**Hand-over after the visit: right-angle fitting for an ultra-high vacuum line**

The customer builds surface-analysis chambers. Their pump sits beside the chamber, so they need a 90° vacuum elbow with a CF flange at each end. They expect to take about 400 a year. It is a middle-priced product: cost matters, but a leaking joint costs them far more.

**What it must fit**
- Both ports are CF100 to ISO 3669: 152 mm outside, 16 holes of 8.4 mm on 130.3 mm, and the standard knife edge and recess.
- The customer's gaskets are copper, 120.45 × 101.8 × 2.0 mm.
- The mating flanges are 20 mm thick. The customer stocks M8 × 55 bolts with 16 mm washers and tightens them to 20 N m.
- Pump and chamber positions are fixed: 146 ± 1 mm from axis to flange face on both legs, with faces at 90° ± 0.5°.
- At the pump, the bolt holes straddle the plane of the elbow. At the chamber, the hole pattern may sit at any angle, and the fitter must line it up by hand.

**What it must do**
- Hold 1e-11 mbar, with a helium leak rate below 1e-9 mbar l/s.
- Pass at least 200 l/s of air in molecular flow, entrance loss included.
- Stand air pressure from outside with a margin of at least 10 against collapse.
- Take repeated bakes at 250 °C.
- Weigh no more than 5.5 kg, because one person holds it while starting the bolts.

**How it is used**
- Indoors, in clean dry air, with no corrosive gas. The pump has its own frame, so the elbow doesn't carry it.
- Each joint is helium tested after bolting, so the gas must reach the gasket with the flange faces shut.
- The joints are opened several times a year. The fitter wipes the sealing surfaces and their surroundings each time and fits a new gasket.

## Design

The ports are fixed by the standard, so the open questions are how to turn the corner, how to let one port take any angle, and how to close the wall without trapping gas.

**What the bolts and the air do**

Air pressure is the small load. On the 115.3 mm sealing circle it pushes with 0.101 MPa × 10,440 mm² = 1.05 kN. The bolts are the large one. An M8 at 20 N m pulls about 20 / (0.2 × 0.008) = 12.5 kN, so sixteen pull 200 kN. Part of that passes straight between the flange faces once they meet, but I take all of it through the sealing parts as the upper limit.

**Turning the corner in 146 mm**

Milling the elbow from solid would start with a 222 × 222 × 152 mm block of 59 kg. A casting needs tooling that 400 a year doesn't repay, and its pores are a leak risk. A mitre of two tubes lengthens the gas path to 292 mm and puts an awkward oval weld in the corner. I choose a bought seamless butt-weld bend with straight tube at each end.

The flow settles the size. Stock 90A fitting is 101.6 mm outside with a 3 mm wall, so the bore is 95.6 mm. The centre line is 2 × 57.1 + 139.6 = 254 mm long. The tube passes 12 × 9.56³ / 25.4 = 413 l/s and its entrance 11.6 × 71.8 = 833 l/s, which together give about 275 l/s. That sum flatters a short tube by roughly a tenth, so I count on 250. The next size down, 89.1 mm outside with the same wall, gives about 187 l/s by the same sum and fails.

The long-radius fitting has a 133.4 mm radius. It leaves 12.6 mm between its end and the flange face, too little straight tube for a 20 mm flange to sit on. The short-radius one, at 88.9 mm, leaves 57.1 mm.

For the wall, a long tube collapses at 2E/(1−ν²) × (t/D)³. With 3 mm that is about 109 bar; with 1 mm it would be 4 bar, short of the margin if the flanges' support is left out. A schedule 40 wall, 5.7 mm, adds about 1.4 kg and breaks the mass limit. I stay at 3 mm, which also leaves a leg stiff enough to machine after welding.

**A port that takes any angle**

Sixteen holes repeat every 22.5°, so two welded flanges could miss the chamber's pattern by up to 11.25°. The chamber port therefore becomes two pieces: an insert welded to the tube, carrying the knife edge, and a loose bolt ring that turns round it. The pump port stays one welded flange, since its angle is known.

The insert can't carry the gasket's recess wall as well. That wall is 120.6 mm across and the bolt holes begin at 130.3 − 8.4 = 121.9 mm, which leaves 0.65 mm of metal. So the ring's pocket is the recess wall, and the insert runs inside it at 120.45 mm. With 0.15 mm of play, the knife edge sits at most 0.075 mm off centre.

The ring bears on the insert's back, 14 mm under the face, through a 7 mm shoulder. The seat runs from 102.4 to 116.45 mm, or 2,415 mm², so 200 kN gives 83 MPa. Shear at the shoulder's root is 200,000 / (π × 120.6 × 7) = 75 MPa. Bending depends on where the force lands. At the seat's outer edge the lever is 2.1 mm and a simple strip gives 134 MPa; a 6 mm shoulder would see 183. With the force spread evenly over the seat, the lever is 5.5 mm and the strip figure about 356 MPa, far above the roughly 205 MPa yield of 304, which is lower still at 250 °C. This is the most doubtful piece. Before release it must be worked out as a whole ring, cold and hot, and the shoulder thickened if it yields; then it needs a torque test.

The ring is thus 21 mm thick. The bolt has to span 20 + 21 mm of flange, 3.2 mm of washers and a 6.8 mm nut, 51 mm in all, so the customer's 55 mm bolts still reach.

With the bolts out, the ring slides back about 42 mm until its bore meets the throat of the bend. That bares the whole insert for wiping. Its bore clears the tube by 0.4 mm a side, so on a level leg it hangs cocked by about 4.3°. A 2 mm lead-in at 30° on the insert's back picks it up again; I estimate that 1.4 mm is needed. A spring wire would hold the ring forward, but its groove would cut into the 0.65 mm web, so I leave it out.

**The seal and the leak test**

Both knife edges have their tips 0.65 mm under the face. Half the gasket is 1.0 mm, so each edge bites 0.35 mm before the faces meet. Two radial slots in each flange face, 1.5 mm wide and deep, stay open by 0.5 mm below the seated gasket and let helium in.

**Material and making**

Everything is 304 stainless. It stands the bake, the knife edges are harder than copper, and one alloy throughout expands together. With no corrosive gas, a dearer grade earns nothing.

The straights are sawn from stock tube, 46.1 mm long when finished. I leave 3 mm extra and mill it off after the butt welds, because weld shrinkage and the bend's own tolerance would otherwise land in the 146 mm. The flange, insert and ring are turned: at lots of some tens, forging dies don't pay. Face and recess wall are cut in one chucking so that they stay true to each other. The fixed flange's sealing flank ends against the recess wall, in a trench 2.65 mm wide. Our lathe has no face-profiling tool for that, so it is plunge ground last as one cone. The insert's flank is open at the rim and is simply turned.

Each tube end sits on a socket floor 11 mm under the face, which squares the port and keeps the weld away from the knife edge. The socket welds run inside only. A second weld outside would seal a pocket of air behind the first. Through any pore in the inner weld that air would bleed into the vacuum, and helium from outside couldn't reach the pore to show it.

**Order of assembly**

1. Tack both straights to the bend in a square fixture, purge with argon and weld with full penetration.
2. Mill each end square at 135 mm from the other leg's axis, true it for its socket, dress the seams and buff the tube.
3. Seat the fixed flange with its holes straddling the elbow's plane, and weld from inside.
4. Slide the ring onto the other leg, pocket outward. It can't be added later.
5. Seat the insert, weld from inside, and check that the ring turns and comes home.
6. Clean, helium test, cap both ports and bag.

**Check against the brief**

- CF100 ports, gaskets and bolts: met by the sizes above; the 16 mm washers sit flat and clear the tube by 6 mm.
- 146 ± 1 mm and 90° ± 0.5°: nominally met. The legs are milled after the butt welds, but the socket welds can still pull, so this is to be measured on each elbow.
- Any angle at the chamber: met, with no angular stop. Free turning after welding is to be tested.
- Bolts at 20 N m: not shown for the ring, since the strip sum passes yield. After the fuller sum it is to be tested for lasting set, since it twists as well as bending at the shoulder.
- 1e-11 mbar and the leak rate: to be tested.
- 200 l/s: met, about 250 by calculation.
- Collapse margin of 10: met; 109 is for a perfectly round tube, and a slightly oval one has less but stays well above 10.
- Bakes at 250 °C: the steel suits them, but the ring's hot strength is open; joint tightness after repeated bakes is to be tested.
- 5.5 kg: met. Bend 1.03, straights 0.68, flange 1.49, insert 0.40 and ring 1.14 make about 4.7 kg.
- Helium access and wiping: met by the slots and the sliding ring.
- Price: not costed. Grinding the flank adds a set-up.

Some weaknesses stay open, and the customer has yet to be asked whether the fitters can handle the first two as follows. A tilted ring can follow the bend and wedge there, so it must be held or taped while its port points up. Stood on that port, the insert can sink through the ring onto the bench, so the port stays capped and the elbow rests on its fixed flange. If the tube comes 0.4 mm under size, the ring hangs lower and the lead-in has nothing to spare, so the tube order must set a lower limit on diameter that prevents this.

design.py (build123d, millimetres) builds the pieces and their assembly, and ends with product, the parts list, where each made piece names the folder of its shop programs. Its other words: bodies: what moves as one, the first standing still; joins: how the copies of a body hold; joints: a tree, each at 0 in the pose drawn; holds_by: the pair that keeps a setting, or hand, or load; stops: copies that meet at the end of a range; order: each copy with the way it comes from, and how far; show: about six seconds of the product at work; stands: false if it is held, hung or bolted down; mounted: what a wall, door or bench holds; part_of: the larger machine; yearly: how many are made in a year; spec: the ratings, loads, sizes and flows of such a product.

FILE: design.py
"""CF100 (ICF152) 90 degree vacuum elbow with one fixed and one rotatable flange."""
from math import radians, sqrt, tan

from build123d import *


MATERIAL = "stainless steel 304"

# Tube
TUBE_D = 101.6
WALL = 3
LEG = 146  # axis to flange face, both ports
BEND_R = 88.9  # centre line of the short-radius butt-weld elbow 90A, JIS B2313
BEND_ANGLE = 90

# Sealing face of both ports: CF100, ISO 3669
FLANGE_D = 152
FLANGE_T = 20
BOLTS = 16
BOLT_CIRCLE = 130.3
BOLT_HOLE = 8.4  # for M8
RECESS_D = 120.6  # centres the copper gasket
FLOOR_DEPTH = 1.2
KNIFE_D = 115.3
KNIFE_DEPTH = 0.65
KNIFE_ANGLE = 20  # outer flank to the face, inner flank to the axis

# Details of both flanges
SETBACK = 11  # face to the tube's end
SOCKET_D = 101.8  # takes the tube's trued end
GROOVE_AT = 10  # face to the middle of the rim groove
GROOVE_W = 0.9
GROOVE_DEPTH = 0.5
SLOT_W = 1.5  # two leak-test slots lead helium to the gasket
SLOT_DEPTH = 1.5  # opens under the seated gasket
SLOT_END_D = 120  # the cutter stops short of the sealing flank
CHAMFER = 0.5
EDGE_BREAK = 0.3

# Rotatable flange
RING_T = 21
RING_BORE = 102.4  # slides over the tube and its dressed seam
POCKET_DEPTH = 14  # face to the shoulder that bears on the insert
INSERT_PLAY = 0.15  # the pocket centres the knife edge as closely as the gasket
LEAD_IN = 2  # on the insert's back, picks up a ring that hangs cocked on the tube
LEAD_IN_ANGLE = 30  # to the axis

BORE_D = TUBE_D - 2 * WALL
SEAM = LEG - BEND_R  # face to the butt weld
STRAIGHT_L = SEAM - SETBACK
INSERT_D = RECESS_D - INSERT_PLAY
LEAD_IN_L = LEAD_IN / tan(radians(LEAD_IN_ANGLE))
FIRST_BOLT = 180 / BOLTS  # the holes straddle the slots and the plane of the bend
KNIFE_SLOPE = tan(radians(KNIFE_ANGLE))
FLOOR_D = KNIFE_D - 2 * (FLOOR_DEPTH - KNIFE_DEPTH) * KNIFE_SLOPE
THROAT_R = BEND_R - TUBE_D / 2
# The loose ring slides straight back until its bore meets the throat of the bend.
RING_TRAVEL = SEAM - RING_T + EDGE_BREAK + sqrt(THROAT_R**2 - (BEND_R - RING_BORE / 2) ** 2)


def flank_depth(d):
    """Depth of the knife edge's outer flank under the face, at diameter d."""
    return KNIFE_DEPTH + (d - KNIFE_D) / 2 * KNIFE_SLOPE


def gasket_recess():
    """The room over the knife edge, under a face at z = 0."""
    with BuildPart() as recess:
        with BuildSketch(Plane.XZ):
            Polygon((0, 0), (0, -FLOOR_DEPTH), (FLOOR_D / 2, -FLOOR_DEPTH), (KNIFE_D / 2, -KNIFE_DEPTH),
                    (RECESS_D / 2, -flank_depth(RECESS_D)), (RECESS_D / 2, 0), align=None)
        revolve(axis=Axis.Z)
    return recess.part


def flange_disc(thickness):
    """What both flanges share: rim, rim groove, bolt holes and slots. The face is at z = 0."""
    with BuildPart() as disc:
        with BuildSketch():
            Circle(FLANGE_D / 2)
        extrude(amount=-thickness)
        chamfer(disc.edges().filter_by(GeomType.CIRCLE), CHAMFER)
        with BuildSketch(Plane.XZ):
            with Locations((FLANGE_D / 2, -GROOVE_AT)):
                Rectangle(2 * GROOVE_DEPTH, GROOVE_W)
        revolve(axis=Axis.Z, mode=Mode.SUBTRACT)
        with PolarLocations(BOLT_CIRCLE / 2, BOLTS, FIRST_BOLT):
            Hole(BOLT_HOLE / 2)
        chamfer(disc.edges(Select.LAST).filter_by(GeomType.CIRCLE), EDGE_BREAK)
        with BuildSketch():
            with PolarLocations(FLANGE_D / 2, 2):
                SlotOverall(FLANGE_D - SLOT_END_D, SLOT_W)
        extrude(amount=-SLOT_DEPTH, mode=Mode.SUBTRACT)
    return disc.part


def make_fixed_flange():
    with BuildPart() as flange:
        add(flange_disc(FLANGE_T))
        add(gasket_recess(), mode=Mode.SUBTRACT)
        with Locations(Plane.YX.offset(FLANGE_T)):
            CounterBoreHole(BORE_D / 2, SOCKET_D / 2, FLANGE_T - SETBACK)
    return flange.part


def make_bolt_ring():
    # Its face has the same slots as the fixed flange, and its pocket is the recess wall
    with BuildPart() as ring:
        add(flange_disc(RING_T))
        CounterBoreHole(RING_BORE / 2, RECESS_D / 2, POCKET_DEPTH)
        back = ring.faces().sort_by(Axis.Z)[0]
        chamfer(back.inner_wires().sort_by(SortBy.LENGTH)[-1].edges(), EDGE_BREAK)
    return ring.part


def make_insert():
    # Carries the rotatable port's knife edge, inside the bolt ring
    with BuildPart() as insert:
        with BuildSketch():
            Circle(INSERT_D / 2)
        extrude(amount=-POCKET_DEPTH)
        back = insert.faces().sort_by(Axis.Z)[0]
        chamfer(back.edges(), LEAD_IN, LEAD_IN_L, reference=back)
        add(gasket_recess(), mode=Mode.SUBTRACT)
        with Locations(Plane.YX.offset(POCKET_DEPTH)):
            CounterBoreHole(BORE_D / 2, SOCKET_D / 2, POCKET_DEPTH - SETBACK)
    return insert.part


def make_straight():
    with BuildPart() as straight:
        with BuildSketch():
            Circle(TUBE_D / 2)
        extrude(amount=STRAIGHT_L)
        chamfer(straight.edges().sort_by(Axis.Z)[0], EDGE_BREAK)  # leads into the socket
        Hole(BORE_D / 2)
    return straight.part


def make_bend():
    # A stock fitting, buffed and cleaned with the straights once they are welded on
    with BuildPart() as bend:
        with BuildSketch(Plane.XZ):
            with Locations((BEND_R, 0)):
                Circle(TUBE_D / 2)
                Circle(BORE_D / 2, mode=Mode.SUBTRACT)
        revolve(axis=Axis.Z, revolution_arc=BEND_ANGLE)
    return bend.part


if __name__ == "__main__":
    straight = make_straight()
    assembly = Compound(children=[
        Location((BEND_R, 0, SEAM), (-90, 0, 180)) * make_bend(),  # Bend-1
        Location((0, 0, SETBACK)) * straight,  # Straight-1
        Location((LEG - SETBACK, 0, LEG), (0, -90, 0)) * straight,  # Straight-2
        Location((LEG, 0, LEG), (0, 90, 0)) * make_fixed_flange(),  # Fixed flange-1
        Location((0, 0, 0), (180, 0, 0)) * make_insert(),  # Insert-1
        Location((0, 0, 0), (180, 0, 0)) * make_bolt_ring(),  # Bolt ring-1
    ])

WELDMENT = ["Bend-1", "Straight-1", "Straight-2", "Fixed flange-1", "Insert-1"]

product = {
    "name": "CF100 90 degree vacuum elbow",
    "yearly": 400,
    "part_of": "vacuum line",
    "stands": False,
    "mounted": ["Fixed flange-1"],  # both ports are bolted, with the line's own gaskets and bolts
    "pieces": {
        "Bend": {"bought": "butt-weld elbow JIS B2313 90E(S) 90A Sch 10S, seamless, solution annealed and pickled",
                 "material": MATERIAL, "finish": "satin stainless steel", "grams": 1030},
        "Straight": {"folder": "straight", "material": MATERIAL, "finish": "satin stainless steel"},
        "Fixed flange": {"folder": "fixed_flange", "material": MATERIAL, "finish": "stainless steel"},
        "Insert": {"folder": "insert", "material": MATERIAL, "finish": "stainless steel"},
        "Bolt ring": {"folder": "bolt_ring", "material": MATERIAL, "finish": "stainless steel"},
    },
    "bodies": {"elbow": WELDMENT, "ring": ["Bolt ring-1"]},
    "joins": [
        # TIG butt welds, purged, fully penetrated and dressed flush; then both legs are faced to length and square
        ["Straight-1", "Bend-1", "weld"],
        ["Straight-2", "Bend-1", "weld"],
        # TIG socket welds, unbroken and on the vacuum side only
        ["Fixed flange-1", "Straight-2", "weld"],
        ["Insert-1", "Straight-1", "weld"],
    ],
    "joints": [
        # Turns all round and falls back onto the insert; in use the line's bolts clamp it there
        {"name": "ring", "type": "turn-slide", "on": "elbow", "moves": "ring",
         "at": [0, 0, 0], "axis": [0, 0, 1], "range": [0, RING_TRAVEL], "holds_by": "hand"},
    ],
    "stops": [
        {"joint": "ring.slide", "at": 0, "between": ["Bolt ring-1", "Insert-1"]},
        {"joint": "ring.slide", "at": RING_TRAVEL, "between": ["Bolt ring-1", "Bend-1"]},
    ],
    "order": [
        {"put": ["Bend-1"]},
        {"put": ["Straight-1"], "from": [0, 0, -1], "travel": 30},
        {"put": ["Straight-2"], "from": [1, 0, 0], "travel": 30},
        {"put": ["Fixed flange-1"], "from": [1, 0, 0], "travel": 30},
        {"put": ["Bolt ring-1"], "from": [0, 0, -1], "travel": 30},
        {"put": ["Insert-1"], "from": [0, 0, -1], "travel": 30},
    ],
    "show": [
        {"move": {"ring.turn": 90}, "seconds": 2},
        {"move": {"ring.slide": 30}, "seconds": 1.2},
        {"move": {"ring.turn": 0}, "seconds": 1.6},
        {"move": {"ring.slide": 0}, "seconds": 1.2},
    ],
    "spec": {
        "size": [LEG + FLANGE_D / 2, FLANGE_D, LEG + FLANGE_D / 2],
        "grams": 4700,
        "mates": [["Fixed flange-1", "CF100 flange", [LEG, 0, LEG], [1, 0, 0]],
                  ["Bolt ring-1", "CF100 flange", [0, 0, 0], [0, 0, -1]]],
        "vacuum": WELDMENT,
        "mbar": 1e-11,
        "loads": [{"in": "Straight-1", "bar": -1}],  # the air presses on the whole weldment
        "bake_c": 250,
        "range_c": [-196, 450],  # of the steel; the gasket limits the bake
        "flows": [{"of": "vacuum", "in": [LEG - SETBACK / 2, 0, LEG], "out": [0, 0, SETBACK / 2], "bore": 95}],
    },
}
